**Driverless pallet truck for public hospital stores**

**Who needs it**
- Regional hospital supply stores, buying by public tender. Staff walk beside the trucks, and the stores' own fitters maintain them.
- It moves pallets between dock, racks and lifts by itself. A walking person can take over by hand.

**Load and pallet**
- 1,500 kg at a 600 mm load centre.
- Enters the 800 mm side of an EN 13698 pallet: two openings 100 mm high and 227.5 mm wide, beside a 145 mm middle block.
- Carries the pallet at least 80 mm off the floor. Loads stand up to 1.8 m high, pallet included, and the truck must navigate over them.

**Size and mass**
- At most 1,900 mm long with the handle upright, and 850 mm wide; passes a 2.3 m doorway while carrying.
- Turns within a 1.7 m radius.
- At most 330 kg with battery.

**Duty**
- At least 1 m/s laden, and laden starts on short 4% ramps.
- Four hours per charge: half the time driving, half of that laden, 20 lifts an hour.
- 24 V supply. One person swaps the battery without tools; battery under 20 kg.
- Ten years, about 400,000 lifts at mixed loads.
- Dry indoor concrete, with dips up to 10 mm.

**People**
- Designed to ISO 3691-4 and, for gaps at moving parts, ISO 13854.
- Stops for people in its path; emergency stops within reach from both sides.
- The steering handle takes 400 N fore, aft or down; anything tall takes a 200 N lean.
- Drive tyre changeable on site with hand tools.

**Volume and maker**
- 300 a year.
- The maker is an industrial-truck builder with machining, fabrication, painting and assembly, and outside suppliers for castings, forgings, extrusions, plastics, rubber, gears, springs and electronics.

---

**1. Work back from the pallet**

The load centre lies 922 mm behind the drive wheel. With the forks up, the tip rollers stand 1,236 mm behind it and carry 1,500 × 922 / 1,236 = 1,119 kg, or 5.5 kN per fork. I allow 290 kg for the truck, so 1,790 kg moves.

Each fork is 150 mm wide and the pair spans 540 mm. That leaves 47.5 mm beside the pallet's middle block and 30 mm outside. Lowered to 85 mm, the forks have 15 mm overhead.

**2. One wheel drives and steers**

Two fixed drive wheels, steered by speed difference, would drag the tip rollers sideways. At a friction of 0.5 that takes 5.5 kN × 1.24 m = 6.8 kN·m. Two wheels 500 mm apart, each pushing 1.5 kN, give 0.75 kN·m. A single wheel that turns ±90° avoids the drag, and a tiller can stand on its axis.

**3. Lift from the drive end**

A cylinder inside each fork would need 22 kN. At 15 MPa that is a 43 mm bore, about 53 mm outside with 5 mm walls. Only 50 mm lies between the top plate and the flange's edge.

So one central cylinder raises the fork frame, with battery and mast. Links to the drive frame turn a crank, whose rods swing the roller arms down and keep the forks level.

- **Cylinder:** about 1,650 kg rises, so 16.2 kN / 1,590 mm² = 10.2 MPa on a 45 mm plunger, before friction. The relief valve is set at 110% of the rated load; its 15 MPa limit would give 23.9 kN. At 24 mm/s, the 115 mm stroke takes 4.8 s.
- **Guides:** two 40 mm columns run in bronze bushes. The plunger stands on a sliding ball seat, so the columns alone take side load.
- **Rods:** 5.5 kN × 135 / 33.6 mm = 22 kN. A 28 mm bar 892 mm long buckles at about 79 kN. The lined bushes see 22,000 / (16 × 25) = 55 MPa, of 140 allowed.

**4. Thin forks, thick pivots**

The forks are 5 mm S355 channels. An 8 mm bar doubles each flange and makes the roller arm's seat 13 mm thick. Two 12 mm hangers carry the crank shaft. Their tails run 390 mm into the forks and taper to 8 mm, so they end softly under the top plate.

**5. Traction set by the ramp**

Rolling at 2% takes 351 N, a 4% ramp 702 N, and a start at 0.15 m/s² 269 N: 1,322 N in all.

- The 750 W motor gives 2.5 N·m, and 6.25 N·m at peak. Two spur stages give 96/20 × 97/17 = 27.4:1.
- At 94% efficiency the wheel gets 64 N·m, and 160 N·m at peak. At a 105 mm radius it pulls 610 N continuously and 1,524 N at peak. Ramps must therefore be short.
- The 8 N·m brake holds 8 × 27.4 / 0.105 = 2,090 N. From 1.16 m/s, once it has closed, a laden stop takes 1,204 J / 2,090 N = 0.58 m on the level, and 0.87 m down a 4% ramp, if the tyre grips. Braking toward the forks takes load off it, so its grip there is still to be worked out.

**6. Steering that helps the hand**

The servo gives 0.32 N·m × 250, about 68 N·m after losses. I estimate the laden tyre's scrub at 53 N·m, still to be measured. A hollow torque sensor under the tiller lets the servo follow the driver's hand.

Two 32912 taper roller bearings hold the spindle. Braking makes 2,090 N × 0.40 m = 836 N·m, about 14 kN over their 60 mm spread, against 75 kN static capacity.

**7. A tiller that brakes when released**

A 300 N gas spring raises the arm. When the truck is driven by hand, two switches release the brake only while the arm leans 45 to 80° from upright. A drum on the arm keeps the hinge closed to fingers at every angle. A button on the head's end senses the driver's body.

**8. Castors that leave grip on the drive wheel**

Rigid castors would hold the drive wheel up in a dip. These rise 15 mm on soft springs: 4 springs × 4.0 N/mm × 15 mm of preload = 240 N per castor at rest. Removable 2 mm shims follow tyre wear.

**9. Eyes above the load and near the floor**

A mast on the drive frame would stand in the tiller's way, so it stands behind the battery and rises with the load. Its 76 × 3 mm tube bends about 1 mm under 200 N at its top, 1,126 mm up. It carries lidar, camera and screen. A second lidar looks out through the skirt, behind a contact safety edge.

**10. Processes for 300 a year**

- **Frames, forks, brackets:** laser-cut plate and sheet, with simple bends, welded. The seats of guides, crank bushes and arm shafts are finished after welding.
- **Tiller foot, roller arms:** investment-cast steel, because ribs, bosses and lugs meet at several levels; only the working faces and holes are machined.
- **Gear housing:** milled aluminium, with its seats cut in one set-up.
- **Shafts and gears:** turned; gears hobbed and hardened.
- **Hood, lower cover, tiller well:** vacuum-formed ABS, with draft and one-sided detail.
- **Tiller shells, shrouds, screen holder:** injection-moulded for their bosses and ribs. This is heavy tooling for 300 a year.

**11. Bought parts and cables**

I buy motors, drives, power pack, battery, bearings, castors, sensors and safety controller.

- Motor leads rise through the hollow spindle and twist on the steering axis.
- The tiller's cables make a 305 mm loop round the column.
- Power and signals cross the lift in a hanging loop.
- Steel conduits protect the tip sensors' cables inside the forks.

**Assembly**

1. Weld the frames, finish the seats, mask and coat; press in the bushes.
2. Build the drive unit, raise it into its bearing seat and set the bearings with the nut.
3. Fit column, servo, encoder and castors.
4. Fit power pack, crank, arms, rods, cylinder and controls to the fork frame.
5. Join the frames, drop the columns in from above and pin the links.
6. Fit panel, skirt, tiller and mast.
7. Complete the cables, close the covers and drop in the battery.

**Service:** for a tyre change, one yoke leg unscrews from below and the rim comes off six M8 screws.

**Check against the brief**

The model still lacks the changes required below before release, above all the safety-rated lidars with their block on lowering, and the longer tiller arm with its stronger gas spring.

- **Payload:** to be tested. The fork heel is estimated at 250 MPa, of 355 yield.
- **Moving pallets by itself:** not shown; the navigation software must be worked out, then tried between dock, racks and lifts.
- **Pallet entry:** met, with the gaps in section 1.
- **Carrying height:** met; fork tops at 200 mm hold the pallet 100 mm up, against 80 mm asked.
- **View over 1.8 m loads:** met; the lidar window starts 2,033 mm up when raised, and the load then ends at 1,900 mm.
- **Length and width:** met, 1,710 of 1,900 mm and 744 of 850 mm with the tiller upright; level, it makes the truck about 2,020 mm long.
- **Doorway:** met, 2,083 of 2,300 mm when raised.
- **Turning radius:** met, about 1,550 of 1,700 mm from midway between the rollers to the bumper's front corner, with forks down, the worse case.
- **Mass:** 290 kg estimated, of 330 allowed; to be weighed.
- **Speed:** met by calculation, 1.16 m/s against 1 m/s.
- **Ramp start:** met by calculation, 1,524 N against 1,322 N.
- **Four hours:** to be tested. 1,440 Wh / 280 W gives 5.1 h, taking 150 W for driving, 100 W for electronics and 30 W for lifting.
- **24 V supply and battery swap:** met; 14 kg, where 20 kg is the limit, lifted out by its handle.
- **Life:** to be tested. The heel weld has the least margin: an estimated 206 MPa of 215 allowed at 800,000 mixed lifts, twice the brief's number. So thin a margin needs a detailed stress calculation before release.
- **10 mm dips:** met on the way once the truck is programmed for it; into and out of pallets met only with new roller treads, narrowly. The castors rise 15 mm, but with the forks down their lowest edge is only 11 mm off the floor and can sink by 10 mm. Tread wear uses up that last 1 mm, so the truck must be programmed to drive with its forks 10 mm up, which leaves 11 mm for the wear of a 7 mm tread. In pallets the forks must be down, and with worn treads they can touch the floor in a full dip. Before release the roller arms' pivots, and the fork edges below them, must therefore move up by more than 6 mm.
- **ISO 3691-4 and stopping for people:** missed both ways, otherwise to be tested. The edge cannot absorb a stop of 0.58 to 0.87 m, so the lidar must act first, but the one in front has no safety rating. Toward the forks there is no low lidar, and that direction needs its own risk assessment. Before release, safety-rated lidars must watch both paths and the floor beside bay and forks; their places and fields are to be worked out.
- **ISO 13854:** missed under the crank hangers, which come down to 40 mm from the floor, and under bulkhead and forks, which come lower still; toes need 50 mm. Before release, the new lidars must block lowering while feet are near them. Behind the side guards the bay walls end 56 mm up, as 6 mm of tyre wear lowers them by about 5 mm; level with the hangers, they would miss by 15 mm. The guards reach 178 mm up, so that they still overlap the walls by 7 mm at full lift and no gap opens there for fingers. The tiller cowl swings 25 mm clear of its well; the remaining gaps are to be audited.
- **Emergency stops:** met, one on each side.
- **Handle load:** 400 N × 0.46 m = 185 N·m bends the torque sensor, of 300 allowed. The complete tiller is to be tested.
- **Driver's feet:** missed; they are at risk. The tiller is short: at 45° its grips are only about 90 mm ahead of the bumper. Before release the arm must grow, within 300 N·m / 400 N = 0.75 m of reach, with a stronger gas spring so that it still rises when let go; trials with a walking driver must show how far, and the sideways limit below shrinks with it.
- **200 N lean:** at the very top, 200 N × 1.31 m / 12,080 mm³ = 22 MPa in the mast tube; its foot and the whole truck's stability are to be tested.
- **Tyre change:** provided for; to be tried on site.

**Trade-offs and open points**

- Sideways, the torque sensor's 100 N·m limits a level tiller to about 215 N at the grips; a stop that takes any harder push must be added.
- The drive wheel's side load passes through one ball bearing.
- Castors drop only 5 mm, so one can lift over a hump or in a 10 mm dip; how far a tall load then leans is to be worked out.
- Two sensor cables pass cut edges unguarded, and one tiller cable bends tighter than usual. The edges need guards and the cable a wider bend before release.

design.py (build123d, millimetres) builds the pieces and their assembly, and ends with product, the parts list, where each made piece names the folder of its shop programs. Its other words: bodies: what moves as one, the first standing still; joins: how the copies of a body hold; joints: a tree, each at 0 in the pose drawn; stops: copies that meet at the end of a range; loops: pins that close a linkage; couples: gears, screws, belts and cables; followers: pushed along until they touch; rolls: how it runs on the floor; springs: their two ends; order: each copy with the way it comes from, and how far; show: about six seconds of the product at work; along: threaded on before the wire is fixed; carries: the load of its use; yearly: how many are made in a year; spec: the ratings, loads, sizes and flows of such a product; drives: what moves each axis; tools: tool points with their payload; harnesses: wires and cables with their ends, holds and runs, cut to length. Part 1 of 6:

FILE: design.py
"""Autonomous pallet truck for 1,500 kg: a drive frame with one steered wheel and a tiller, and a fork frame that lifts with battery and sensor mast."""

import math
from functools import cache

from build123d import *


def tan(angle):
    return math.tan(math.radians(angle))


def cos(angle):
    return math.cos(math.radians(angle))


def sin(angle):
    return math.sin(math.radians(angle))


def polar(radius, angle, centre=(0, 0)):
    return centre[0] + radius * cos(angle), centre[1] + radius * sin(angle)


def ring_of(count, diameter, start=45, centre=(0, 0)):
    return [polar(diameter / 2, start + 360 * k / count, centre) for k in range(count)]


def pair(*points):
    """Each point and its mirror image across the middle."""
    return [(side * p[0], *p[1:]) for p in points for side in SIDES]


def corners(u, v, centre=(0, 0)):
    return [(centre[0] + a * u, centre[1] + b * v) for a in SIDES for b in SIDES]


# ---------------------------------------------------------------- sizes
# The origin lies on the floor under the drive wheel; the forks point to +y.
SIDES = (-1, 1)
LEFT, RIGHT, FRONT, BACK, DOWN, UP = (-1, 0, 0), (1, 0, 0), (0, -1, 0), (0, 1, 0), (0, 0, -1), (0, 0, 1)
PITCH = {3: 0.5, 4: 0.7, 5: 0.8, 6: 1, 8: 1.25, 10: 1.5}
CLEAR = {3: 3.4, 4: 4.5, 5: 5.5, 6: 6.6, 8: 9, 10: 11}
BEARINGS = {"6002": (15, 32, 9), "6005": (25, 47, 12), "6204": (20, 47, 14), "32912": (60, 85, 17)}
CIRCLIPS = {16: (15.2, 1, 19.6), 25: (23.9, 1.2, 29.9), 30: (28.6, 1.5, 35.6), 40: (37.5, 1.75, 49.5)}  # DIN 471: groove, thickness, outside
CLINCH = {4: (5.4, 7.9, 2), 5: (6.4, 8.7, 2), 6: (8.7, 11, 4)}  # self-clinching nuts: hole, body, height
KEYWAYS = {4: (4, 2.5, 1.8), 5: (5, 3, 2.3), 6: (6, 3.5, 2.8), 8: (7, 4, 3.3)}  # DIN 6885: height, depth in shaft, depth in hub
PLAY, TIGHT, SNUG, LEAD_IN = 0.05, 0.04, 0.02, 0.5  # running clearance, interference of bushes and hubs, that of bearings and dowels, chamfer
K5, END_PLAY = 0.01, 0.5  # oversize of a shaft under a bearing, room beside what runs between welded or folded faces
DRAFT, WALL = 0.7, 2.5  # of the mouldings
SHUT_OFF, ROOT_R = 3, 1  # the lean of a face on which cavity and core shut, and the radius at the roots of ribs and bosses

# Skirt and bumper
HALF_WIDTH = 328
SKIRT_FRONT, SKIRT_BACK, SKIRT_FLAT, SKIRT_CUT, SKIRT_R, SKIRT_T = -190, 110, 195, 30, 40, 4
SKIRT_Z = (48, 162)
SKIRT_CORNER = SKIRT_FRONT + (HALF_WIDTH - SKIRT_FLAT) * tan(SKIRT_CUT)
SKIRT_SCREW_X, SKIRT_SCREW_Z = 135, 80
SKIRT_SCREW_Y = (15, 78)
BUMPER_W, BUMPER_H, BUMPER_EDGE, BUMPER_BEND, BUMPER_Z, BUMPER_END, PAD_T = 38, 25, 10, 112, 59.5, 200, 3
RAIL, RAIL_WALL, RAIL_R = 20, 2, 3  # the square tube inside the safety edge
BLOCK_X, BLOCK_T, EDGE_HOLE = 80, 10, 10  # two blocks hold the tube ahead of the low lidar; the edge's lead passes the right one
GUARD_T, GUARD_Y = 3, (25, 92)
BUMPER_X, BUMPER_Y = HALF_WIDTH + PAD_T + GUARD_T + RAIL / 2, SKIRT_FRONT - BLOCK_T - RAIL / 2
LOW_LIDAR_Z, LOW_LIDAR_SCREW, LOW_LIDAR_BOLT = 120, 38, 14
LOW_LIDAR_RECESS = 15  # its face stands 5 behind the bumper's tube, clear of the safety edge's whole stroke

# Drive frame
FRAME_HALF, FRAME_T, FRAME_Y, FRAME_FOOT, CROSS_Y = 150, 10, (-105, 232), 40, 140
DECK_Z, DECK_T, DECK_NOSE = 360, 15, -146
DECK_TOP = DECK_Z + DECK_T
CARRIER_Z, CARRIER_T = 170, 20
APRON_Z, APRON_T, APRON_BACK = 138, 10, 100
TAB_W, TAB_T = 24, 8
COVER_SCREW = (200, -140)
CASTOR_X, CASTOR_Y, CASTOR_D, CASTOR_W, CASTOR_TRAIL, CASTOR_H, CASTOR_BOLT = 237, -60, 75, 34, 25, 91, (32, 14)
CASTOR_SHIMS, SHIM_T = 3, 2  # one shim comes out for each 2 that the drive tyre wears
CASTOR_PLATE_Z, CASTOR_PLATE_T, CASTOR_GUIDE = CASTOR_H + CASTOR_SHIMS * SHIM_T, 8, (50, 42)
CASTOR_DROP, CASTOR_TRAVEL, GUIDE_BOLT_L, CASTOR_BUSH_D, CASTOR_BUSH_L = 5, 15, 50, 16, 25
CASTOR_SPRING = dict(wire=2, outer=22, active_coils=5, free_length=48, fitted_length=APRON_Z - CASTOR_PLATE_Z - CASTOR_PLATE_T)
JUNCTION_AT, JUNCTION_H, JUNCTION_PITCH, JUNCTION_SCREWS, DECK_HOLE = (98, -22), 18, 20, [(0, -57), (0, 57)], (128, -84)
JUNCTION_PORTS = ("edge", "lidar", "angle", "tiller", "speed")

# Drive unit
WHEEL_D, WHEEL_W, RIM_D, RIM_BORE, RIM_WEB, RIM_PILOT, RIM_PCD = 210, 70, 170, 146, 14, 60, 90
AXLE_Z = WHEEL_D / 2
FINAL_M, FINAL_TEETH, FIRST_M, FIRST_TEETH = 1.5, (17, 97), 1.25, (20, 96)
LAY_Z = AXLE_Z + FINAL_M * sum(FINAL_TEETH) / 2
MOTOR_Z = LAY_Z + FIRST_M * sum(FIRST_TEETH) / 2
YOKE_HALF, LEG_T, YOKE_TOP = 40, 20, 335
GEAR_FLOOR, GEAR_SPLIT, GEAR_COVER_T = 56, 94, 12  # x of the housing's floor and of its joint face
FIRST_X, FINAL_X = (58, 73), (75, 91)
LAY_SEAT, LAY_FLOAT = BEARINGS["6002"][1], 0.3  # H7: the layshaft's outer rings slide in, and leave it this end play
COVER_SEAT_DEPTH = BEARINGS["6002"][2] + LAY_FLOAT
HOUSING_LOBES = [(0, AXLE_Z, 85.5), (0, LAY_Z, 75.5), (44, YOKE_TOP - 8, 8), (-44, YOKE_TOP - 8, 8), (0, LAY_Z, 75.5)]
GEAR_ROOM = [(0, AXLE_Z, 76), (0, LAY_Z, 64), (0, MOTOR_Z, 46), (0, LAY_Z, 64)]
HOUSING_SCREWS = pair(polar(80.75, -60, (0, AXLE_Z)), (80.75, AXLE_Z), (70, LAY_Z), (56, MOTOR_Z), (30, 322))
ANVIL_HOLE = 26  # an anvil backs the layshaft through it while the outer bearing is pressed on; a cap shuts it
HOUSING_DOWELS, DOWEL_SLOT, DOWEL_DEPTH = [(0, AXLE_Z - 80.75), (0, 322)], 5, 8.5
YOKE_SCREWS = {"housing": [(62, -30), (62, 30)], "leg": [(-50, -60.5), (-50, 60.5)]}
LEG_HALF, LEG_STEP, LEG_BEARING = 70, 212, -56  # the leg's screws stand on its steps; x of its bearing
RETAINER_T, RETAINER_SCREWS = 3, [polar(31, angle, (0, AXLE_Z)) for angle in (15, 165, 270)]
MOTOR_D, MOTOR_L, MOTOR_PCD, MOTOR_PILOT = 98, 112, 74, 50
BRAKE_D, BRAKE_L, BRAKE_PCD, ENCODER_L, ENCODER_PCD = 84, 32, 72, 12, 38

# Steering
STEER_M, STEER_TEETH, STEER_GEAR_T = 2, (18, 90), 20
STEER_REACH = STEER_M * sum(STEER_TEETH) / 2
SPINDLE_Z, SPINDLE_TOP, SPINDLE_BORE, SPINDLE_PCD, SPINDLE_END_D = YOKE_TOP + STEER_GEAR_T, 486, 38, 78, 56
SEAT_Z, SEAT_D, SEAT_PCD, SEAT_FLANGE, CUP_W, SHIELD_T = (370, 432), 106, 123, 10, 14, 0.5
STEER_STOP = (-56.5, 88, 321)  # the gear housing meets these blocks at 92 degrees
COLUMN_D, COLUMN_FOOT, COLUMN_TOP, COLUMN_WINDOW, COLUMN_SCREWS, COLUMN_FLAT = 82, 448, 569, (492, 552), (459, 476), 40
COLUMN_BOLTS, FOOT_BOLTS, TORQUE_H, TORQUE_FLANGE = ring_of(4, 68, 0), corners(*polar(35.5, 30)), 18, 6  # under and over the torque sensor
LOOP_Z, LOOP_START = 546, 320  # the tiller's cables are tied to the column here, and go round it in a loop
PINION_Z, SERVO_PILOT, SERVO_PCD, SERVO_FLANGE = 338, 50, 70, 8

# Tiller
ARM_W, ARM_D, ARM_WALL, ARM_R, ARM_TOP = 70, 50, 3, 6, 903
PIVOT, PIVOT_LEAD, PIVOT_D, PIVOT_SEAT = (-84, 666), 9, 12, 14  # ahead of the arm, so that the level arm passes 25 over the hood
TILLER_Y = PIVOT[0] + PIVOT_LEAD + ARM_D / 2
KNUCKLE_T, KNUCKLE_R, HEEL_R, HEEL_SLOT = 15, 13, PIVOT_LEAD + ARM_D, (4, 12)
ARM_FOOT, ARM_INSIDE = PIVOT[1] + KNUCKLE_R, ARM_W / 2 - ARM_WALL
FOOT_Z, FOOT_D, FOOT_TOP, FOOT_HALF, FOOT_HOLE = COLUMN_TOP + TORQUE_H, 100, 603, 40, 36
PILLAR_T, BOSS_HALF, BOSS_R, LUG_FACE = 9, 15.5, 12, -5
STOP_PIN, STOP_PIN_D, STRUT_ANCHOR, ANCHOR_HOLE = (11, -42), 10, (25, 21), 11  # measured from the pivot
COWL_HALF, COWL_TOP, COWL_ARCH, COWL_VISOR, COWL_RECESS, COWL_SCREW, TAB_SCREW = 54, 674, 654, 630, 0.8, (36.5, 616), (19, 686)
COWL_FRONT, CAP_FRONT = PIVOT[0] - PILLAR_T - 3, PIVOT[0] + HEEL_R + 1
DRIVE_ZONE, SWITCH_DROP, CAM_GAP = (45, 80), 8, 0.8  # outside the drive zone the brake falls in
SWITCH_FACE = PIVOT[0] + math.sqrt(HEEL_R**2 - SWITCH_DROP**2) + CAM_GAP
CAP_SCREW, SWITCH_X, BRACKET_Y, BRACKET_T, BRACKET_SCREWS = (16, 38), 23.5, -18, 3, (-5, 5)
STRUT_FOOT, STRUT_HEAD, STRUT_EYE, STRUT_EYE_T = (PIVOT[0] + STRUT_ANCHOR[0], PIVOT[1] + STRUT_ANCHOR[1]), (TILLER_Y, 875), 6, 8  # gas spring
STRUT_L = math.dist(STRUT_FOOT, STRUT_HEAD)
HEAD_HALF, HEAD_Y, HEAD_Z, HEAD_WALL, NECK_TOP = 38, (-40, 36), (858, 1053), 3, 1088
GRIP_D, GRIP_SWELL, GRIP_PATH = 29, 33, [(24, 871), (163, 931), (174, 1016), (82, 1044)]
WEB, WEB_BEVEL = [(0, 858), (158, 926.5), (131, 976), (0, 1010)], 30
WEB_SCREWS, GRIP_SCREWS = pair((52, 978), (52, 915), (116, 950)), pair((108, 1036))
SHELL_SCREWS = WEB_SCREWS + GRIP_SCREWS
HEAD_SCREW, HEAD_BOSS_D = (13, 894), 13
THROTTLE_Z, WING_ROOT, GAUGE_Z, PANEL_LINES = 1045, HEAD_HALF + 0.6, 922, (1008, 1036)
THROTTLE_HOLE, THROTTLE_SCREWS = 8.6, [(-19, THROTTLE_Z - 9), (19, THROTTLE_Z - 9)]
BELLY_HALF, BELLY_TOP, BELLY_GAP, BELLY_STEM_D, BELLY_STEM_Z, NECK_STEP = 35, 1127, 3, 4, 1083, WALL + 0.2
BELLY_HINGE, BELLY_SWING, NECK_ROOM, SHOULDER_DROP = (-24, 1063), 5, (2.5, 1), 2.4  # it rocks, so that a push from any side of the front works it
BELLY_SPRING = dict(wire=1, outer=10, active_coils=7, free_length=30, fitted_length=24)
BELLY_SWITCH, BELLY_PIN_D, BELLY_PIN_HOLE, BELLY_PIN_Z = (-6, 1071), 4, 4.1, 1065
TILLER_BOARD, TILLER_BOARD_HOLES, TILLER_BOARD_AT, BOARD_T = (62, 78), (24, 34), (-26, 984), 1.6

# Hood and lower cover
SKIN, SKIN_DRAFT, SHOULDER_LEAN = 3, 1, 25
HOOD_RIM, HOOD_TOP, HOOD_FOOT, HOOD_HALF, HOOD_KNEE = 114, 651, 258, 324, 356
NOSE_FRONT, NOSE_CROWN, NOSE_HALF, NOSE_R = -174, 12, 150, 45
NOSE_ROOT = ((100, 194), (680, 159))  # height, half width at the back
WING_Y, WING_SWEEP, WING_Z, RECESS_Y = -94, 25, 300, 104
BULGE_FRONT, BULGE_R, BULGE_TOP, BULGE_WAIST, BULGE_CHIN = -211, 120, 588, 468, 60
NOTCH_HALF, NOTCH_Z, WELL_R, WELL_BACK, WELL_Z = 83, 589, 132, 100, (578, 642)  # the cowl swings 25 clear of the well, ISO 13854
HOOD_SCREW, HOOD_TOP_SCREW = (296, 273), (144, 84)
WELL_BEAD_X, WELL_BEAD_R, WELL_BEAD_H = 61, 12, 3
WELL_SCREWS, WELL_OPENING, WELL_PLAY = pair((76, 598), (76, 623)), (0, -1), 0.2  # a formed wall may come out this much thicker
SHELF_TOP = APRON_Z + APRON_T + TAB_T + SKIN + 0.25

# Electrical panel under the hood
PANEL_Y, PANEL_T = RECESS_Y + SKIN, 4
PANEL_SCREWS = pair((45, 85), (95, 85))
CONTROLLER_AT, STEER_DRIVE_AT, HORN_AT, CABLE_ARM_Z = (122, 452), (-112, 452), (-228, 365), 518
CABLE_ARMS, CABLE_ARM_SCREWS = [(0, CABLE_ARM_Z), (-30, LOOP_Z - 4)], (-20, -36)

# Fork frame
LIFT = 115
BAY_Y, BAY_FOOT, BAY_TOP, BAY_KNEE, BAY_T, BAY_MOUTH = (121, 310), 56, 654, 358, 4, 150  # the walls' foot leaves toes 50 when the tyre is worn, ISO 13854
BULKHEAD_T, FLOOR_Z, FLOOR_T, BAY_COVER_T, ACCESS_D = 12, 380, 20, 2, 34
FLOOR_TOP = FLOOR_Z + FLOOR_T
FORK_X, FORK_W, FORK_L, FORK_Z, FORK_T, FORK_R = 195, 150, 1150, (30, 85), 5, 10  # enters an EN 13698 pallet
FORK_TIP = BAY_Y[1] + BULKHEAD_T + FORK_L
FORK_NOSE, TIP_HALF, STIFFENER_T = FORK_TIP - 82, 32, 8
STIFFENER_X = FORK_W / 2 - FORK_T - STIFFENER_T / 2
GUIDE_X, GUIDE_Y, GUIDE_D, GUIDE_SPIGOT, SLEEVE_D, SLEEVE_SEAT, SLEEVE_DEPTH, GUIDE_FLANGE = 85, 190, 40, 20, 60, 46, 42, 4
STEP_Z, STEP_T, LIFT_SWITCH = 35, 12, (36, 212)  # the plate under the guide columns
SLEEVE_Z = (STEP_Z + STEP_T + LIFT + GUIDE_FLANGE, FLOOR_Z - GUIDE_FLANGE)
GREASE_Z, GREASE_X = 270, 160  # the nipples of guide sleeves and crank tube
PLUNGER_D, BARREL_D, BARREL_L, BARREL_BASE, GLAND_THREAD, GLAND_SEAT, BARREL_SCREW = 45, 74, 175, 28, 64, 59, 22
GLAND_GROOVE_D, GLAND_GROOVE_Z, O_RING_ROOM, BACK_UP_T = GLAND_SEAT - 3.2, 21, 2.8, 1.4  # the back-up ring lies on the O-ring's dry side
BALL_SEAT_H, PLUNGER_RECESS, KEEPER_SEAT, KEEPER_L = 7.75, 5, 7, 30  # DIN 6319 C 13 on D 14.2
PLUNGER_Z = CARRIER_Z + CARRIER_T + BALL_SEAT_H - PLUNGER_RECESS
DOWN_SWITCH, DOWN_GAP, PALLET_SENSOR, SENSOR_L = (78, 256), 1.5, (60, 122), {8: 30, 12: 35}
PORT_Z, PORT_D, PORT_PITCH, PORT_FACE, PORT_FLAT = FLOOR_Z - 15, 13.16, 1.337, 34, 15  # G1/4 with its sealing face, ISO 1179
PACK_AT, PACK_HALF, PACK_BOLT = (-205, 180), 44, 36
RELIEF_BAR, SHOCK_BAR = 150, 180  # the relief is set and sealed at 110% of the rated load; bumps raise the pressure behind the check valve
CONDUIT_D, CONDUIT_WALL, CONDUIT_X, CONDUIT_Y, CONDUIT_TURN, CONDUIT_TAIL, CONDUIT_R = 10, 1, 55.5, (335, 1335), 45, 50, 30  # in each fork, for the tip sensor's cable

# Lift linkage, as y and z
CRANK_AT, CRANK_T, CRANK_TUBE_D, CRANK_SEAT, CRANK_SHAFT_D, CRANK_PLAY = (272, 80), 25, 46, 34, 30, 0.08
CRANK_NOSE, CRANK_LEVER = polar(138, 165), polar(40, 236)
HANGER_X, HANGER_T = 225, 12
HANGER_TAIL, HANGER_TOE = 390, 8  # the tail inside the fork tapers out, so that it ends softly under the top plate
LINK_L, LINK_T, LINK_GAP, STUD_Y, PIN_D, BUSH_GAP, LINER = 60, 16, 1.5, 146, 16, 2, 1
PIN_GRIP, LINK_X = CRANK_T + LINK_GAP + LINK_T, FORK_X - CRANK_T / 2 - LINK_GAP - LINK_T
STUD_SEAT, STUD_THREAD, STUD_END, STUD_FILLET, STUD_WASHER = 20, 16, -24, 1.5, 3
STUD_JOURNAL = LINK_X - FRAME_HALF - END_PLAY
LINK_TOP = (CRANK_AT[0] + CRANK_NOSE[0], CRANK_AT[1] + CRANK_NOSE[1])
LINK_FOOT = (STUD_Y, LINK_TOP[1] - math.sqrt(LINK_L**2 - (STUD_Y - LINK_TOP[0]) ** 2))
ROLLER_D, ROLLER_W, ROLLER_CORE_D = 74, 93, 60
ROCKER_AT, ROCKER_L, ROCKER_EAR, ROCKER_HALF, ROCKER_CHEEK, EAR_GRIP = (1155, 30), 135, polar(36, 109), 59, 10, 53
ROCKER_HUB, ROCKER_PAD, CAST_STOCK = STIFFENER_X - STIFFENER_T / 2 - BUSH_GAP - END_PLAY, ROLLER_W / 2 + 1.7, 0.8  # milled faces
ROCKER_TILT = math.degrees(math.asin((ROLLER_D / 2 - ROCKER_AT[1]) / ROCKER_L))
ROLLER_AT = polar(ROCKER_L, ROCKER_TILT, ROCKER_AT)
ROD_START = (CRANK_AT[0] + CRANK_LEVER[0], CRANK_AT[1] + CRANK_LEVER[1])
ROD_END = polar(36, 109 + ROCKER_TILT, ROCKER_AT)
ROD_L, ROD_D, ROD_THREAD, CLEVIS_L, EYE_L = math.dist(ROD_START, ROD_END), 28, 22, 82, 60

# Battery bay fittings
STOP_Z, SWITCH_Z, SOCKET_Z, SWITCH_Y, SOCKET_Y, SWITCH_HOLE = 586, (520, 477, 435), 446, 170, 262, 22.5  # IEC 60947-5 holes
BATTERY_HALF, BATTERY_Y, BATTERY_TOP, HANDLE_HALF, HANDLE_TOP = 148, (124, 226), 652, 101, 690
BATTERY_KNOB = (60, 210)
TRAY_T = 4
TRAY_Y = BAY_Y[1] - TAB_T - TRAY_T
TRAY_SCREWS = [(-150, 520), (-150, 608), (160, 425), (120, 608)]
COMPUTER_AT, IO_BOARD_AT, SAFETY_AT, CONVERTER_AT = (-72, 458), (72, 545), (176, 535), (58, 440)
IO_BOARD, IO_BOARD_HOLES, SPACER_L = (130, 96), (60, 43), 6
DOCK_AT, FUSE_AT, CHARGE_FUSE_AT, CONTACTOR_AT = (0, 150), (192, 160), (-187, 256), (225, 440)
FLOOR_HOLES = {"loop": (203, 224, 30), "forks": (118, 282, 20), "valve": (-272, 232, 20)}
SADDLE_SCREW = 11
SADDLES = {  # screwed cable saddles: the place on their plate, and the cable's heading
    "Crank hanger": {"hanger": ((264, 280), 90)},
    "Frame side": {"frame": ((128, 285), 90), "deck": ((100, 348), 143), "post foot": ((-88, 185), 90), "post head": ((-88, 300), 90)},
    "Apron": {"front": ((55, -160), 0), "corner": ((112, -156), 30)},
    "Bulkhead": {"high": ((118, 305), 90), "low": ((118, 185), 90), "middle": ((25, 150), 0), "across": ((-100, 125), 0), "step": ((40, 90), 90)}}
DOCK_STUDS, PACK_STUDS = [(-12, 18), (12, 18), (38, 18)], [(-18, 14), (10, 22)]
PUMP_MOTOR_L, RELAY_AT, RELAY_H, RELAY_STUD, RELAY_PCD, VALVE_Z, VALVE_D = 104, (0, -16), 32, 10, 50, -22, 20
# Boxed units: width, height, depth, and the half spacings of their four M4 screws
UNITS = {"controller": (124, 100, 42, 56, 42), "steer drive": (130, 80, 32, 59, 32), "computer": (160, 96, 44, 74, 38),
         "safety": (66, 90, 50, 27, 37), "converter": (84, 40, 22, 36, 12), "fuses": (70, 64, 22, 29, 24), "contactor": (64, 56, 48, 26, 20),
         "charge fuse": (44, 52, 14, 17, 20)}

# Mast
MAST_Y, MAST_D, MAST_WALL, MAST_FOOT_T, MAST_FOOT_Y, MAST_BOLT = 273, 76, 3, 8, 228, (62, 22)
HEAD_BOX_HALF, HEAD_BOX_Y, HEAD_BOX_Z, HEAD_BOX_T, HEAD_PLATE_T, HEAD_PCD = 60, (-56, 44), (1786, 1918), 2, 6, 56
LIDAR_D, LIDAR_TOP, LIDAR_BOLT = 61, 1968, 31
AERIAL_AT, AERIAL_STUD = (-30, 1855), 9  # on the back of the sensor head
SIDE_LAMP_Z, SPOT_AT, SPOT_TILT, SPOT_SCREW, SPOT_LEAD_Z, SLOT_Z = 1807, (-112, 1772), 20, (22, 1820), 1808, 1838
CAMERA_KNEE, CAMERA_TILT, CAMERA_SEAT, CAMERA_BOLT, CAMERA_SCREW, CAMERA_LEAD = 1879, 35, 17, 22.5, (36, 1860), (35, 1894)
SHROUD_ROWS = [(1530, 68), (1786, 41)]  # height, radius
SHROUD_SCREWS, SHROUD_CREASE, SHROUD_BORE = pair((44.5, 1740), (48, 1600)), 1632, MAST_D + 0.3
SCREEN_X, SCREEN_Y, SCREEN_Z, HOLDER_X, HOLDER_FRONT, HOLDER_HALF = (-82, -50), (-123, 43), (1270, 1525), -23, -104, 123.5
SCREEN_BEVEL, SCREEN_SEAM, SCREEN_LUG_H = (6, 15), -62, 24
SCREEN_MID, SCREEN_LEAD_D = (sum(SCREEN_Y) / 2, sum(SCREEN_Z) / 2), 20
VESA = corners(37.5, 37.5, SCREEN_MID)  # VESA 75
STRAP_Z, STRAP_T, STRAP_SCREWS, STRAP_FLANGE, STRAP_TAIL = (1308, 1411), 3, (1325, 1394), -58, -30.5


# ---------------------------------------------------------------- sketches and features
ADD, CUT, KEEP = Mode.ADD, Mode.SUBTRACT, Mode.INTERSECT
WAYS = {"x": RIGHT, "y": BACK, "z": UP}


def at(point, way=UP, across=None):
    """A place whose z axis points along way."""
    return Plane(point, x_dir=across, z_dir=way).location


def heading(a, b):
    return math.degrees(math.atan2(b[1] - a[1], b[0] - a[0]))


def outline(*points):
    """A polygon through (u, v), or (u, v, radius) where the corner is rounded."""
    with BuildSketch() as sketch:
        Polygon(*[p[:2] for p in points], align=None)
        for p in points:
            if len(p) > 2 and p[2]:
                fillet(sketch.vertices().sort_by_distance((*p[:2], 0))[0], p[2])
    return sketch.sketch


def symmetric(*points):
    """The outline whose right half is given."""
    return outline(*points, *[(-p[0], *p[1:]) for p in reversed(points) if p[0]])


def rect(us, vs, radius=0):
    """A rectangle between two pairs of limits; a single number is a half width."""
    (u0, u1), (v0, v1) = [limits if isinstance(limits, tuple) else (-limits, limits) for limits in (us, vs)]
    return outline((u0, v0, radius), (u1, v0, radius), (u1, v1, radius), (u0, v1, radius))


def about(middle, half):
    return middle - half, middle + half


def discs(diameter, *centres):
    with BuildSketch() as sketch:
        with Locations(*(centres or [(0, 0)])):
            Circle(diameter / 2)
    return sketch.sketch


def oval(length, width, centre=(0, 0)):
    with BuildSketch() as sketch:
        with Locations(centre):
            SlotOverall(length, width)
    return sketch.sketch


def lobes(*circles):
    """The outline that a belt takes anticlockwise round circles (u, v, radius)."""
    spans = list(zip(circles, circles[1:] + circles[:1]))
    normals = [heading(a, b) - math.degrees(math.acos((a[2] - b[2]) / math.dist(a[:2], b[:2]))) for a, b in spans]
    with BuildSketch() as sketch:
        with BuildLine():
            for (a, b), on, off in zip(spans, normals, normals[1:] + normals[:1]):
                Line(polar(a[2], on, a), polar(b[2], on, b))
                ThreePointArc(polar(b[2], on, b), polar(b[2], on + (off - on) % 360 / 2, b), polar(b[2], off, b))
        make_face()
    return sketch.sketch


def strip(thickness, *points):
    """The section of a bent sheet: one face runs through (u, v, bend radius of that face), and the metal lies to its left."""
    ways = [heading(a, b) for a, b in zip(points, points[1:])]
    other = []
    for p, before, after in zip(points, ways[:1] + ways, ways + ways[-1:]):
        turn = (after - before + 180) % 360 - 180
        radius = p[2] - math.copysign(thickness, turn) if len(p) > 2 else 0
        other.append((*polar(thickness / cos(turn / 2), before + turn / 2 + 90, p), radius))
    return outline(*points, *reversed(other))


def gear_outline(module, teeth, backlash=0.1):
    """Involute teeth of 20 degrees, one of them on +x."""
    pitch = module * teeth / 2
    base, root, tip = pitch * cos(20), pitch - 1.25 * module, pitch + module

    def involute(r):
        angle = math.acos(min(base / r, 1))
        return math.degrees(math.tan(angle) - angle)

    def flank(r, middle, side):
        return polar(r, middle + side * (90 / teeth - math.degrees(backlash / 2 / pitch) + involute(pitch) - involute(r)))

    with BuildSketch() as sketch:
        with BuildLine():
            edges = []
            for middle in (360 * k / teeth for k in range(teeth)):
                for side in SIDES:
                    edges.append(Edge.make_three_point_arc(*[flank(r, middle, side) for r in (max(base, root), pitch, tip)]))
                    if base > root:
                        edges.append(Edge.make_line(flank(root, middle, side), flank(base, middle, side)))
                edges.append(Edge.make_line(flank(tip, middle, -1), flank(tip, middle, 1)))
                edges.append(Edge.make_line(flank(root, middle, 1), flank(root, middle + 360 / teeth, -1)))
            add(edges)
        make_face()
    return sketch.sketch


def meshed(turn, teeth):
    """How far a pinion is turned to mesh above its wheel."""
    return -(turn * teeth[1] + (0 if teeth[0] % 2 else 180)) / teeth[0]


def plane(axis, offset):
    """Sketches across x are drawn in (y, z), across y in (x, z), across z in (x, y)."""
    return {"x": Plane.YZ.offset(offset), "y": Plane.XZ.offset(-offset), "z": Plane.XY.offset(offset)}[axis]


def prism(axis, sketch, start, end, mode=ADD):
    """Extrudes a sketch along an axis of the part that is being built."""
    extrude(plane(axis, min(start, end)) * sketch, abs(end - start), dir=WAYS[axis], mode=mode)


def drafted(axis, sketch, start, end, mode=ADD, angle=DRAFT):
    """A prism that has the sketch's size at start and narrows toward end."""
    lean = abs(end - start) * tan(angle)
    for face in sketch.faces():
        narrow = Face(face.outer_wire().offset_2d(-lean, Kind.INTERSECTION))
        loft([plane(axis, start) * face, plane(axis, end) * narrow], ruled=True, mode=mode)


def posts(axis, d, spots, start, end, mode=ADD):
    """Moulded bosses or cored holes, d across at start, with draft toward end."""
    length, way = abs(end - start), Vector(WAYS[axis]) * math.copysign(1, end - start)
    for spot in spots:
        turned((0, 0), (d, 0), (d - 2 * length * tan(DRAFT), length), (0, length), mode=mode, place=at(plane(axis, start).from_local_coords(spot), way))


def turned(*points, mode=ADD, place=Location()):
    """Revolves the section (diameter, z), or (diameter, z, chamfer), about the z axis of a place."""
    section, flat = [], [(p[0] / 2, p[1]) for p in points]
    for k, p in enumerate(points):
        section += [polar(p[2], heading(flat[k], flat[j % len(flat)]), flat[k]) for j in (k - 1, k + 1)] if len(p) > 2 else [flat[k]]
    revolve(place * (Plane.XZ * outline(*section)), Axis.Z.located(place), mode=mode)


def sleeve(bore, outside, start, end, edge=0):
    turned(*[(d, z, edge) if edge else (d, z) for d, z in ((bore, start), (outside, start), (outside, end), (bore, end))])


def clip_groove(d, face, way, fit=PLAY):
    """Section points, rising in z, of the DIN 471 groove that begins at a face and lies on that side of it."""
    groove, width = CIRCLIPS[d][0], CIRCLIPS[d][1] + 0.1
    low, high = sorted((face, face + way * width))
    return (d - fit, low), (groove, low), (groove, high), (d - fit, high)


def tapped(m, depth, *places):
    """Blind tapped holes under places, drilled two pitches deeper."""
    core, floor = m - PITCH[m], depth + 2 * PITCH[m]
    for place in places:
        turned((0, 0), (m, 0), (m, -depth), (core, -depth), (core, -floor), (0, -floor - 0.3 * core), mode=CUT, place=place)


def countersunk(m, depth, *places):
    """Clearance holes for ISO 10642 heads."""
    for place in places:
        turned((0, 0), (2.24 * m, 0), (CLEAR[m], (CLEAR[m] - 2.24 * m) / 2), (CLEAR[m], -depth), (0, -depth), mode=CUT, place=place)


def hub_keyway(bore, width, start, end):
    prism("z", rect((0, bore / 2 + KEYWAYS[width][2]), width / 2), start, end, CUT)


def key_outline(width, length, middle):
    return Pos(0, middle) * Rot(0, 0, 90) * oval(length, width)


def shaft_keyway(d, width, length, middle):
    prism("x", key_outline(width, length, middle), d / 2 - KEYWAYS[width][1], d / 2 + 1, CUT)


def creases(part, where):
    """The sharp edges of a part whose middles lie in a region."""
    faces = {}
    for face in part.faces():
        for edge in face.edges():
            faces.setdefault(edge, []).append(face)
    return [e for e, f in faces.items() if len(f) == 2 and where(e @ 0.5) and f[0].normal_at(e @ 0.5).get_angle(f[1].normal_at(e @ 0.5)) > 3]


def roots(part, d, spots, level):
    """The edges where bosses that stand along y, about d across, meet a wall further than level from the parting."""
    return creases(part, lambda p: abs(p.Y) > abs(level) + 0.5 and any(abs(math.dist((p.X, p.Z), spot) - d / 2) < 0.5 for spot in spots))


def gable(half, top, foot, knee, inset=0):
    """The front outline of hood and battery bay: upright sides, sloping shoulders, a flat crown."""
    half, top, knee = half - inset, top - inset, knee - inset * tan(SHOULDER_LEAN / 2)
    return [(half, foot), (half, knee, 60 - inset), (half - (top - knee) * tan(SHOULDER_LEAN), top, 50 - inset)]


def skirt_line(back, inset=0):
    """The right half of the skirt in plan, from the front backward."""
    return [(SKIRT_FLAT - inset * tan(SKIRT_CUT / 2), SKIRT_FRONT + inset, SKIRT_R - inset),
            (HALF_WIDTH - inset, SKIRT_CORNER + inset * tan(45 - SKIRT_CUT / 2), SKIRT_R - inset), (HALF_WIDTH - inset, back)]


def on_shoulder(side, y, z):
    """A place on the outside of a sloping shoulder, its x axis along the truck."""
    return at((side * (HALF_WIDTH - (z - BAY_KNEE) * tan(SHOULDER_LEAN)), y, z), (side * cos(SHOULDER_LEAN), 0, sin(SHOULDER_LEAN)), BACK)


# ---------------------------------------------------------------- standard parts
def hexagon(flats):
    return outline(*ring_of(6, flats / cos(30), 0))


def make_cap_screw(m, length):
    head = {3: 5.5, 4: 7, 5: 8.5, 6: 10, 8: 13, 10: 16}[m]
    with BuildPart() as part:
        turned((0, -length), (m, -length, 0.1 * m), (m, 0), (head, 0), (head, m, 0.1 * m), (0, m))
        prism("z", hexagon(0.8 * m), 0.45 * m, m, CUT)
    return part.part


def make_button_screw(m, length):
    head = {3: 5.7, 4: 7.6, 5: 9.5, 6: 10.5, 10: 17.5}[m]
    with BuildPart() as part:
        turned((0, -length), (m, -length, 0.1 * m), (m, 0), (head, 0), (head, 0.08 * m), (0.85 * head, 0.3 * m), (0.8 * m, 0.55 * m), (0, 0.55 * m))
        prism("z", hexagon(0.6 * m), 0.2 * m, m, CUT)
    return part.part


def make_sunk_screw(m, length):
    with BuildPart() as part:
        turned((0, -length), (m, -length, 0.1 * m), (m, -0.62 * m), (2.24 * m, 0), (0, 0))
        prism("z", hexagon(0.6 * m), -0.44 * m, 0, CUT)
    return part.part


def make_set_screw(m, length):
    with BuildPart() as part:
        turned((0, -length), (m, -length, 0.6), (m, 0), (0, 0))
        prism("z", hexagon(m / 2), -2, 0, CUT)
    return part.part


def make_tapping_screw(d, length):
    with BuildPart() as part:
        turned((0, -length), (0.2 * d, -length), (d, 0.8 * d - length), (d, 0), (1.9 * d, 0), (1.9 * d, 0.83 * d, 0.3 * d), (0, 0.83 * d))
        prism("z", hexagon(0.7 * d), 0.4 * d, d, CUT)
    return part.part


def make_dowel(d, length):
    with BuildPart() as part:
        turned((0, 0), (d, 0, d / 10), (d, length, d / 10), (0, length))
    return part.part


def make_ring(bore, outside, length):
    """Shims, spacers, seals and inserts."""
    with BuildPart() as part:
        sleeve(bore, outside, 0, length)
    return part.part


def make_sealing_cap():
    with BuildPart() as part:
        turned((0, 0), (ANVIL_HOLE, 0), (ANVIL_HOLE, 4, LEAD_IN), (ANVIL_HOLE - 4, 4), (ANVIL_HOLE - 4, 2), (0, 2))
    return part.part


def make_back_up_ring():
    """It opens at its scarf cut to pass over the gland."""
    with BuildPart() as part:
        sleeve(GLAND_GROOVE_D, GLAND_SEAT, 0, BACK_UP_T)
        prism("x", Pos(0, BACK_UP_T / 2) * Rot(0, 0, 30) * rect(4, 0.15), 0, GLAND_SEAT, CUT)
    return part.part


def make_insert():
    with BuildPart() as part:
        sleeve(5, 6, -8, 0)
    return part.part


def make_clinch_nut(m):
    shank, body, height = CLINCH[m]
    with BuildPart() as part:
        turned((m, -0.9), (shank, -0.9), (shank, 0), (body, 0), (body, height), (m, height))
    return part.part


def make_grease_nipple():
    with BuildPart() as part:
        turned((2, -5.5), (6, -5.5, 0.5), (6, 3), (4.8, 4), (4.8, 6), (6.5, 7.5), (4, 10), (2, 10))
        prism("z", hexagon(7) - discs(2), 0, 3)
    return part.part


def make_hole_plug():
    with BuildPart() as part:
        turned((0, 0), (ACCESS_D - 3, 0), (ACCESS_D - 3, -8), (ACCESS_D - 1, -8), (ACCESS_D + 1, -BAY_T - 0.2), (ACCESS_D, -BAY_T - 0.2), (ACCESS_D, 0), (38, 0), (37, 1.2), (0, 1.2))
    return part.part


def make_nut(m, flats, height):
    with BuildPart() as part:
        prism("z", hexagon(flats), 0, height)
        prism("z", discs(m), 0, height, CUT)
    return part.part


def make_circlip(d):
    groove, thickness, outside = CIRCLIPS[d]
    with BuildPart() as part:
        sleeve(groove, outside, 0, thickness)
        prism("z", rect((0, outside), 1.5), 0, thickness, CUT)
    return part.part


def make_key(width, length):
    with BuildPart() as part:
        prism("x", key_outline(width, length, 0), 0, KEYWAYS[width][0])
    return part.part


def make_inner_ring(number):
    bore, outside, width = BEARINGS[number]
    with BuildPart() as part:
        sleeve(bore, bore + 0.32 * (outside - bore), 0, width, 0.3)
    return part.part


def make_outer_ring(number):
    bore, outside, width = BEARINGS[number]
    with BuildPart() as part:
        sleeve(bore + 0.32 * (outside - bore) + 0.6, outside, 0, width, 0.3)
    return part.part


def make_cone():
    """Inner ring and rollers of a taper roller bearing, its back on z = 0."""
    bore, outside, width = BEARINGS["32912"]
    with BuildPart() as part:
        turned((bore, 0, 0.3), (71, 0), (71, 2), (outside - 3, 2), (outside - 3, width - CUP_W), (76, width - 0.5), (66, width - 0.5), (66, width), (bore, width, 0.3))
    return part.part


def make_cup():
    _, outside, width = BEARINGS["32912"]
    with BuildPart() as part:
        turned((outside - 2.9, width - CUP_W), (outside, width - CUP_W, 0.3), (outside, width, 0.3), (76.1, width), (76.1, width - 0.5))
    return part.part


def make_spindle_nut():
    with BuildPart() as part:
        turned((60, 0), (72, 0), (80, 2), (80, 14, LEAD_IN), (60, 14))
        for angle in (45, 135, 225, 315):
            prism("z", Rot(0, 0, angle) * rect((37, 41), 3.5), 0, 14, CUT)
    return part.part


def make_shoulder_screw(m, shank, length, thread, head):
    """ISO 7379, its head (diameter, height) on z = 0."""
    with BuildPart() as part:
        turned((0, -length - thread), (m, -length - thread, 0.8), (m, -length), (shank, -length), (shank, 0), (head[0], 0), (*head, 0.8), (0, head[1]))
        prism("z", hexagon(shank / 2), head[1] - 4, head[1], CUT)
    return part.part


def make_cone_seat():
    with BuildPart() as part:
        turned((14.2, 0), (24, 0, LEAD_IN), (24, 5), (20, 5), (14.2, 5 - 2.9 * tan(30)))
    return part.part


def make_ball_washer():
    """It lies in the cone seat, whose underside is z = 0."""
    with BuildPart() as part:
        sleeve(13, 24, 0, BALL_SEAT_H)
        with Locations((0, 0, 5 - 10 * tan(30) + 17 / cos(30))):
            Sphere(17, mode=KEEP)
    return part.part


def make_barrel_sensor(m):
    """It looks along +z from z = 0."""
    with BuildPart() as part:
        turned((0, -SENSOR_L[m]), (m, -SENSOR_L[m], LEAD_IN), (m, 0, LEAD_IN), (0, 0))
    return part.part


def make_o_ring():
    with BuildPart() as part:
        Torus(GLAND_SEAT / 2 - 1, 1)
    return part.part


def make_grommet(hole, wall):
    with BuildPart() as part:
        turned((hole - 4, -2), (hole + 4, -2), (hole + 4, 0), (hole, 0), (hole, wall), (hole + 4, wall), (hole + 4, wall + 2), (hole - 4, wall + 2))
    return part.part


def make_tie_mount():
    with BuildPart() as part:
        prism("z", rect(6.5, 6.5, 1), 0, 1.5)
        prism("z", rect(4, 3), 1.5, 4.5)
        prism("y", rect(2.2, (1.5, 3.2)), -3, 3, CUT)
    return part.part


def make_tie_saddle():
    with BuildPart() as part:
        add(make_tie_mount())
        prism("z", rect((-SADDLE_SCREW - 6, -5), 6.5, 1), 0, 2)
        prism("z", discs(CLEAR[4], (-SADDLE_SCREW, 0)), 0, 2, CUT)
    return part.part


def saddle_holes(plate):
    return discs(4, *[polar(-SADDLE_SCREW, way, spot) for spot, way in SADDLES[plate].values()])


def coil(spring):
    return make_ring(spring["outer"] - 2 * spring["wire"], spring["outer"], spring["fitted_length"])


def bush(bore, seat, length, flange=None):
    """A bush that is pressed in along -z, which closes its bore to size; its flange (diameter, thickness) stands on z = 0."""
    tight = TIGHT if seat < 30 else 2 * TIGHT
    bore, seat = bore + tight, seat + tight
    top = [(seat, 0), (flange[0], 0), flange, (bore, flange[1], 0.3)] if flange else [(seat, 0, 0.3), (bore, 0, 0.3)]
    with BuildPart() as part:
        turned((bore, -length, 0.3), (seat, -length, 0.3), *top)
    return part.part


def headed_pin(grip):
    """A pivot pin, its head on z = 0 and its circlip below the grip."""
    d, end = PIN_D - PLAY, -grip - 4.5
    with BuildPart() as part:
        turned((0, end), (d, end, 1), *clip_groove(PIN_D, -grip - 0.2, -1), (d, 0), (21, 0), (21, 3, LEAD_IN), (0, 3))
    return part.part


def clipped_shaft(d, half, play):
    """A shaft with a circlip outside each of two faces."""
    end = half + 5
    with BuildPart() as part:
        turned((0, -end), (d - play, -end, 1), *clip_groove(d, -half - 0.3, -1, play), *clip_groove(d, half + 0.3, 1, play), (d - play, end, 1), (0, end))
    return part.part


# ---------------------------------------------------------------- drive frame
def make_frame_side():
    with BuildPart() as part:
        prism("x", outline((FRAME_Y[0], 90, 20), (-40, FRAME_FOOT, 20), (110, FRAME_FOOT, 10), (120, 34, 10), (175, 34, 20), (FRAME_Y[1], 140, 20), (FRAME_Y[1], DECK_Z), (FRAME_Y[0], DECK_Z)), 0, FRAME_T)
        prism("x", rect((-55, 85), (185, 310), 30), 0, FRAME_T, CUT)
        prism("x", discs(STUD_SEAT, LINK_FOOT), 0, FRAME_T, CUT)
        prism("x", saddle_holes("Frame side"), 0, FRAME_T, CUT)
    return part.part


def make_deck():
    pads = [(0, -STEER_REACH), (-STEER_REACH, 0)]
    with BuildPart() as part:
        prism("z", symmetric((70, DECK_NOSE, 20), (FRAME_HALF, FRAME_Y[0]), (FRAME_HALF, FRAME_Y[1])), 0, DECK_T)
        prism("z", rect(about(DOWN_SWITCH[0], 14), (FRAME_Y[1] - 6, DOWN_SWITCH[1] + 14), 5), 0, DECK_T)  # the down switch sees this ear
        prism("z", key_outline(BARREL_D + 6, 200, GUIDE_Y + 97 - BARREL_D / 2), 0, DECK_T, CUT)
        prism("z", discs(SEAT_D + 0.4), 0, DECK_T, CUT)
        prism("z", discs(SLEEVE_D + 0.4, *pair((GUIDE_X, GUIDE_Y))), 0, DECK_T, CUT)
        prism("z", discs(SERVO_PILOT + 0.3, *pads), 0, DECK_T, CUT)
        prism("z", discs(8, *ring_of(6, SEAT_PCD, 15)), 0, DECK_T, CUT)
        prism("z", discs(5, *[p for pad in pads for p in ring_of(4, SERVO_PCD, centre=pad)]), 0, DECK_T, CUT)
        prism("z", discs(6, *PANEL_SCREWS), 0, DECK_T, CUT)
        prism("z", Pos(JUNCTION_AT) * discs(4, *JUNCTION_SCREWS), 0, DECK_T, CUT)
        prism("z", discs(20, DECK_HOLE), 0, DECK_T, CUT)
    return part.part


def make_steering_stop():
    x, _, z = STEER_STOP
    with BuildPart() as part:
        prism("y", outline((x, DECK_Z), (x - 28, DECK_Z), (x - 18, z, 4), (x, z)), -FRAME_T / 2, FRAME_T / 2)
    return part.part


def make_cross_wall():
    with BuildPart() as part:
        prism("y", rect(FRAME_HALF - FRAME_T, (CARRIER_Z + CARRIER_T, DECK_Z)), 0, FRAME_T)
        prism("y", discs(22, *pair((GUIDE_X, GREASE_Z))), 0, FRAME_T, CUT)
    return part.part


def make_carrier():
    with BuildPart() as part:
        prism("z", rect(FRAME_HALF - FRAME_T, (CROSS_Y, FRAME_Y[1] + 8)), 0, CARRIER_T)
        prism("z", discs(SLEEVE_D + 0.4, *pair((GUIDE_X, GUIDE_Y))), 0, CARRIER_T, CUT)
        prism("z", discs(14, (0, GUIDE_Y)), 0, CARRIER_T, CUT)
    return part.part

def make_guide_sleeve():
    with BuildPart() as part:
        sleeve(SLEEVE_SEAT, SLEEVE_D, *SLEEVE_Z, 1)
        sleeve(44, 47, SLEEVE_Z[0] + SLEEVE_DEPTH, SLEEVE_Z[1] - SLEEVE_DEPTH)
        prism("y", discs(6, (0, GREASE_Z)), -SLEEVE_D, 0, CUT)
    return part.part


def make_guide_bush():
    return bush(GUIDE_D, SLEEVE_SEAT, 40, (54, GUIDE_FLANGE))


def make_link_stud():
    """A nut draws its collar against the frame side, so it can be changed; the journal is hardened, and ground with its fillet."""
    d, seat, core, washer = PIN_D - PLAY, STUD_SEAT - SNUG, STUD_THREAD - 2.3, -FRAME_T - STUD_WASHER
    collar, clip = STUD_JOURNAL - STUD_FILLET, STUD_JOURNAL + LINK_T + LINK_GAP + END_PLAY
    with BuildPart() as part:
        turned((0, STUD_END), (STUD_THREAD, STUD_END, 1), (STUD_THREAD, washer + 1), (core, washer + 1), (core, 1 - FRAME_T), (seat, 1 - FRAME_T, LEAD_IN), (seat, 0),
               (30, 0), (30, collar, LEAD_IN), (d, collar), *clip_groove(PIN_D, clip, 1), (d, clip + 4.5, 1), (0, clip + 4.5))
        fillet(part.edges().filter_by(GeomType.CIRCLE).sort_by_distance((0, 0, collar))[0], STUD_FILLET)
    return part.part


def make_apron():
    """The plate round the drive unit that carries castors, skirt and lower cover."""
    castors = pair((CASTOR_X, CASTOR_Y))
    with BuildPart() as part:
        prism("z", symmetric(*skirt_line(APRON_BACK, SKIRT_T + 0.5)), 0, APRON_T)
        prism("z", symmetric((FRAME_HALF, -142, 30), (FRAME_HALF, APRON_BACK)), 0, APRON_T, CUT)
        prism("z", discs(8, *[p for c in castors for p in corners(*CASTOR_GUIDE, c)]), 0, APRON_T, CUT)
        prism("z", discs(6, *castors), 0, APRON_T, CUT)
        prism("z", saddle_holes("Apron"), 0, APRON_T, CUT)
    return part.part


def make_skirt_tab():
    with BuildPart() as part:
        prism("z", symmetric((TAB_W / 2, -12, 4), (TAB_W / 2, APRON_Z - SKIRT_SCREW_Z)), -TAB_T, 0)
        prism("z", discs(6), -TAB_T, 0, CUT)
    return part.part


def make_weld_tab():
    with BuildPart() as part:
        prism("z", rect(TAB_W / 2, TAB_W / 2), -TAB_T, 0)
        prism("z", discs(6), -TAB_T, 0, CUT)
    return part.part


# ---------------------------------------------------------------- castors
def make_castor_plate():
    with BuildPart() as part:
        prism("z", rect(CASTOR_GUIDE[0] + 14, CASTOR_GUIDE[1] + 14, 13), 0, CASTOR_PLATE_T)
        prism("z", discs(CASTOR_BUSH_D, *corners(*CASTOR_GUIDE)), 0, CASTOR_PLATE_T, CUT)
        prism("z", discs(6, *corners(*CASTOR_BOLT)), 0, CASTOR_PLATE_T, CUT)
    return part.part


def make_castor_shim():
    with BuildPart() as part:
        prism("z", rect(39, 24, 10), 0, SHIM_T)
        prism("z", discs(CLEAR[6], *corners(*CASTOR_BOLT)), 0, SHIM_T, CUT)
    return part.part


def make_castor_spring():
    return coil(CASTOR_SPRING)


def make_castor_bush():
    """Longer than the castor's trail, so that the plate cannot cock on its bolts."""
    return bush(10.2, CASTOR_BUSH_D, CASTOR_BUSH_L, (20, CASTOR_PLATE_Z - CASTOR_DROP + GUIDE_BOLT_L - APRON_Z))


def make_bump_stop():
    height = CASTOR_SPRING["fitted_length"] - CASTOR_TRAVEL
    with BuildPart() as part:
        turned((0, -9), (6, -9, 0.6), (6, 0), (20, 0), (20, height, 2), (0, height))
    return part.part


def make_castor_top():
    with BuildPart() as part:
        prism("z", rect(39, 24, 10), CASTOR_H - 3, CASTOR_H)
        prism("z", discs(46), 83.2, CASTOR_H - 3)
        prism("z", discs(CLEAR[6], *corners(*CASTOR_BOLT)), 80, CASTOR_H, CUT)
        turned((0, 77), (18, 77), (18, 78.8), (12, 78.8), (12, 84), (0, 84))
    return part.part


def make_castor_fork():
    hub, inner = (-CASTOR_TRAIL, CASTOR_D / 2), CASTOR_W / 2 + 2
    with BuildPart() as part:
        prism("x", lobes((*hub, 12), (21, 80, 3), (-21, 80, 3)), -inner - 4, inner + 4)
        prism("y", rect(inner, (0, 79), 2), -50, 50, CUT)
        prism("z", discs(12.2), 70, 90, CUT)
        prism("x", discs(10, hub), -inner, inner)
        for side in SIDES:
            prism("x", discs(16, hub), side * (CASTOR_W / 2 + 0.2), side * (inner + 7))
    return part.part


def make_castor_wheel():
    with BuildPart() as part:
        sleeve(10.1, CASTOR_D, -CASTOR_W / 2, CASTOR_W / 2)
        fillet(part.edges().filter_by(GeomType.CIRCLE).group_by(SortBy.RADIUS)[-1], 4)
    return part.part


# ---------------------------------------------------------------- skirt and bumper
def make_skirt():
    right = skirt_line(SKIRT_BACK)
    with BuildPart() as part:
        prism("z", strip(SKIRT_T, *[(-p[0], *p[1:]) for p in reversed(right)], *right), *SKIRT_Z)
        prism("y", rect(31, about(LOW_LIDAR_Z, 20), 3) + rect(19, (LOW_LIDAR_Z - 48, LOW_LIDAR_Z), 3), -200, -180, CUT)
        prism("y", discs(CLEAR[4], *pair((LOW_LIDAR_SCREW, LOW_LIDAR_Z))), -200, -180, CUT)
        prism("y", discs(7, *pair((SKIRT_SCREW_X, SKIRT_SCREW_Z))), -200, -180, CUT)
        prism("y", discs(EDGE_HOLE, (BLOCK_X, BUMPER_Z)), -200, -180, CUT)
        prism("x", discs(7, *[(y, SKIRT_SCREW_Z) for y in SKIRT_SCREW_Y]), -HALF_WIDTH, HALF_WIDTH, CUT)
    return part.part


def rail_section(inset=0):
    return rect(RAIL / 2 - inset, RAIL / 2 - inset, max(0, RAIL_R - inset))


def along_bumper(section):
    """Sweeps a section, whose outer side lies toward -u, round the skirt."""
    with BuildLine() as path:
        FilletPolyline((-BUMPER_X, BUMPER_END), (-BUMPER_X, BUMPER_Y), (BUMPER_X, BUMPER_Y), (BUMPER_X, BUMPER_END), radius=BUMPER_BEND)
    sweep(Plane((-BUMPER_X, BUMPER_END, 0), RIGHT, FRONT) * section, path.line)


def make_bumper():
    with BuildPart() as part:
        along_bumper(rail_section() - rail_section(RAIL_WALL))
        prism("y", discs(EDGE_HOLE, (BLOCK_X, 0)), *about(BUMPER_Y, RAIL), CUT)
    return part.part


def make_safety_edge():
    """A rubber profile with a contact strip in its nose; it wraps three sides of the bumper's tube."""
    nose, half = RAIL / 2 - BUMPER_W, BUMPER_H / 2
    with BuildPart() as part:
        along_bumper(outline((RAIL / 2, half, 2), (nose, half, BUMPER_EDGE), (nose, -half, BUMPER_EDGE), (RAIL / 2, -half, 2)) - rect((-RAIL / 2, RAIL), RAIL / 2, RAIL_R))
    return part.part


def make_side_guard():
    """Stands between bumper and shoulder, and still overlaps the shoulder at full lift."""
    low, top, end = BUMPER_Z - RAIL / 2, BAY_FOOT + LIFT + 7, BUMPER_END + 6
    with BuildPart() as part:
        prism("x", outline((GUARD_Y[0], low, 3), (end, low, 3), (end, top, 6), (GUARD_Y[1], top, 6), (GUARD_Y[1], low + RAIL, 3), (GUARD_Y[0], low + RAIL, 3)), -GUARD_T / 2, GUARD_T / 2)
    return part.part


def make_bumper_pad():
    with BuildPart() as part:
        prism("z", rect(25, 8), 0, PAD_T)
    return part.part


def make_bumper_block():
    with BuildPart() as part:
        prism("z", rect(25, RAIL / 2), 0, BLOCK_T)
        prism("z", discs(EDGE_HOLE), 0, BLOCK_T, CUT)
    return part.part


def make_bumper_plug():
    with BuildPart() as part:
        prism("y", rail_section(), 0, 3)
        prism("y", rail_section(RAIL_WALL - TIGHT), -14, 0)
        prism("y", rail_section(RAIL_WALL + 2), -14, 0, CUT)
    return part.part


def make_low_lidar_plate():
    """It stands on two spacers behind the skirt; z = 0 is the lidar's seat."""
    with BuildPart() as part:
        prism("z", rect(47, (-48, 16), 3), -SKIRT_T, 0)
        prism("z", discs(4, *pair((LOW_LIDAR_SCREW, 0))), -SKIRT_T, 0, CUT)
        prism("z", discs(CLEAR[3], *pair((LOW_LIDAR_BOLT, 0))), -SKIRT_T, 0, CUT)
        prism("z", discs(14, (0, -9)), -SKIRT_T, 0, CUT)
    return part.part


def make_low_lidar():
    """It hangs head down through the skirt; z points out of the truck."""
    with BuildPart() as part:
        prism("y", rect(21, (0, 44), 3), -18, 17)
        turned((0, 0), (34, 0), (29, 28, 2), (0, 28), place=at((0, -18, 25), FRONT))
        tapped(3, 6, *[at((x, y, 0), DOWN) for x, y in pair((LOW_LIDAR_BOLT, 0))])
    return part.part


# ---------------------------------------------------------------- hood, lower cover, tiller well
def nose_plan(root, inset):
    corner = (NOSE_HALF, NOSE_FRONT + NOSE_CROWN)
    with BuildSketch() as plan:
        with BuildLine():
            ThreePointArc((-corner[0], corner[1]), (0, NOSE_FRONT), corner)
            Polyline(corner, (root, 150), (-root, 150), (-corner[0], corner[1]))
        make_face()
        fillet(plan.vertices().sort_by(Axis.Y)[:2], NOSE_R)
        if inset:
            offset(amount=-inset, kind=Kind.INTERSECTION)
    return plan.sketch


def nose(inset):
    loft([plane("z", z) * nose_plan(root, inset) for z, root in NOSE_ROOT], ruled=True)


@cache
def hood_form(inset):
    """The solid under the hood's outer face, or under its inner one: two swept wings, the nose, and the bulge below the tiller."""
    apex, wide = WING_Y + inset / cos(WING_SWEEP), HOOD_HALF + 10
    radius, top, centre = BULGE_R - inset, BULGE_TOP - inset, BULGE_FRONT + BULGE_R
    with BuildPart() as form:
        prism("z", symmetric((0, apex), (wide, apex + wide * tan(WING_SWEEP)), (wide, 140)), 100, 680)
        prism("x", outline((RECESS_Y + inset, 0), (RECESS_Y + inset, WING_Z + inset * tan(42), 16 + inset), (inset - 200, WING_Z + inset * tan(42) + 32), (inset - 200, 0)), -400, 400, CUT)
        prism("z", rect(120, (-300, 112)), 0, 800, CUT)
        fillet(creases(form.part, lambda p: 150 < abs(p.X) < 300 and WING_Z < p.Z < WING_Z + 40), 16 - inset)
        nose(inset)
        fillet(creases(form.part, lambda p: 140 < abs(p.X) < 200 and 101 < p.Z < 679 and p.Y < 120), 12 + inset)
        chin = BULGE_WAIST - BULGE_CHIN + inset
        revolve(plane("y", centre) * outline((0, chin), (radius, chin, BULGE_CHIN - inset), (radius, top - 3, 8 - inset), (0, top)), Axis((0, centre, 0), DOWN), 180)
        fillet(creases(form.part, lambda p: abs(p.X) < 120 and 380 < p.Z < 620 and p.Y < -140), 8 + inset)
        loft([plane("y", y) * symmetric(*gable(HOOD_HALF, HOOD_TOP, 215 + inset, HOOD_KNEE, inset + (HOOD_RIM - y) * tan(SKIN_DRAFT))) for y in (130, -240)], ruled=True, mode=KEEP)
        fillet(creases(form.part, lambda p: p.Y < 125 and p.Z > 240), 6 - inset)
    return form.part


def well_plan(front, back, grow=0):
    """The opening in which the tiller foot swings."""
    with BuildSketch() as plan:
        add([rect(NOTCH_HALF, (front, 0), 10), rect(WELL_BACK, (0, back), 10)])
        add(discs(2 * WELL_R) & rect(2 * WELL_R, (front, back - 10)))
        fillet([v for v in plan.vertices() if abs(Vector(v).length - WELL_R) < 0.01 and abs(v.Y) > 1], 20)
        if grow:
            offset(amount=grow)
    return plan.sketch


def on_hood_top(x, depth=0):
    y = HOOD_TOP_SCREW[1]
    return at((x, y, HOOD_TOP - (HOOD_RIM - y) * tan(SKIN_DRAFT)), (0, -sin(SKIN_DRAFT), cos(SKIN_DRAFT))) * Pos(0, 0, -depth)
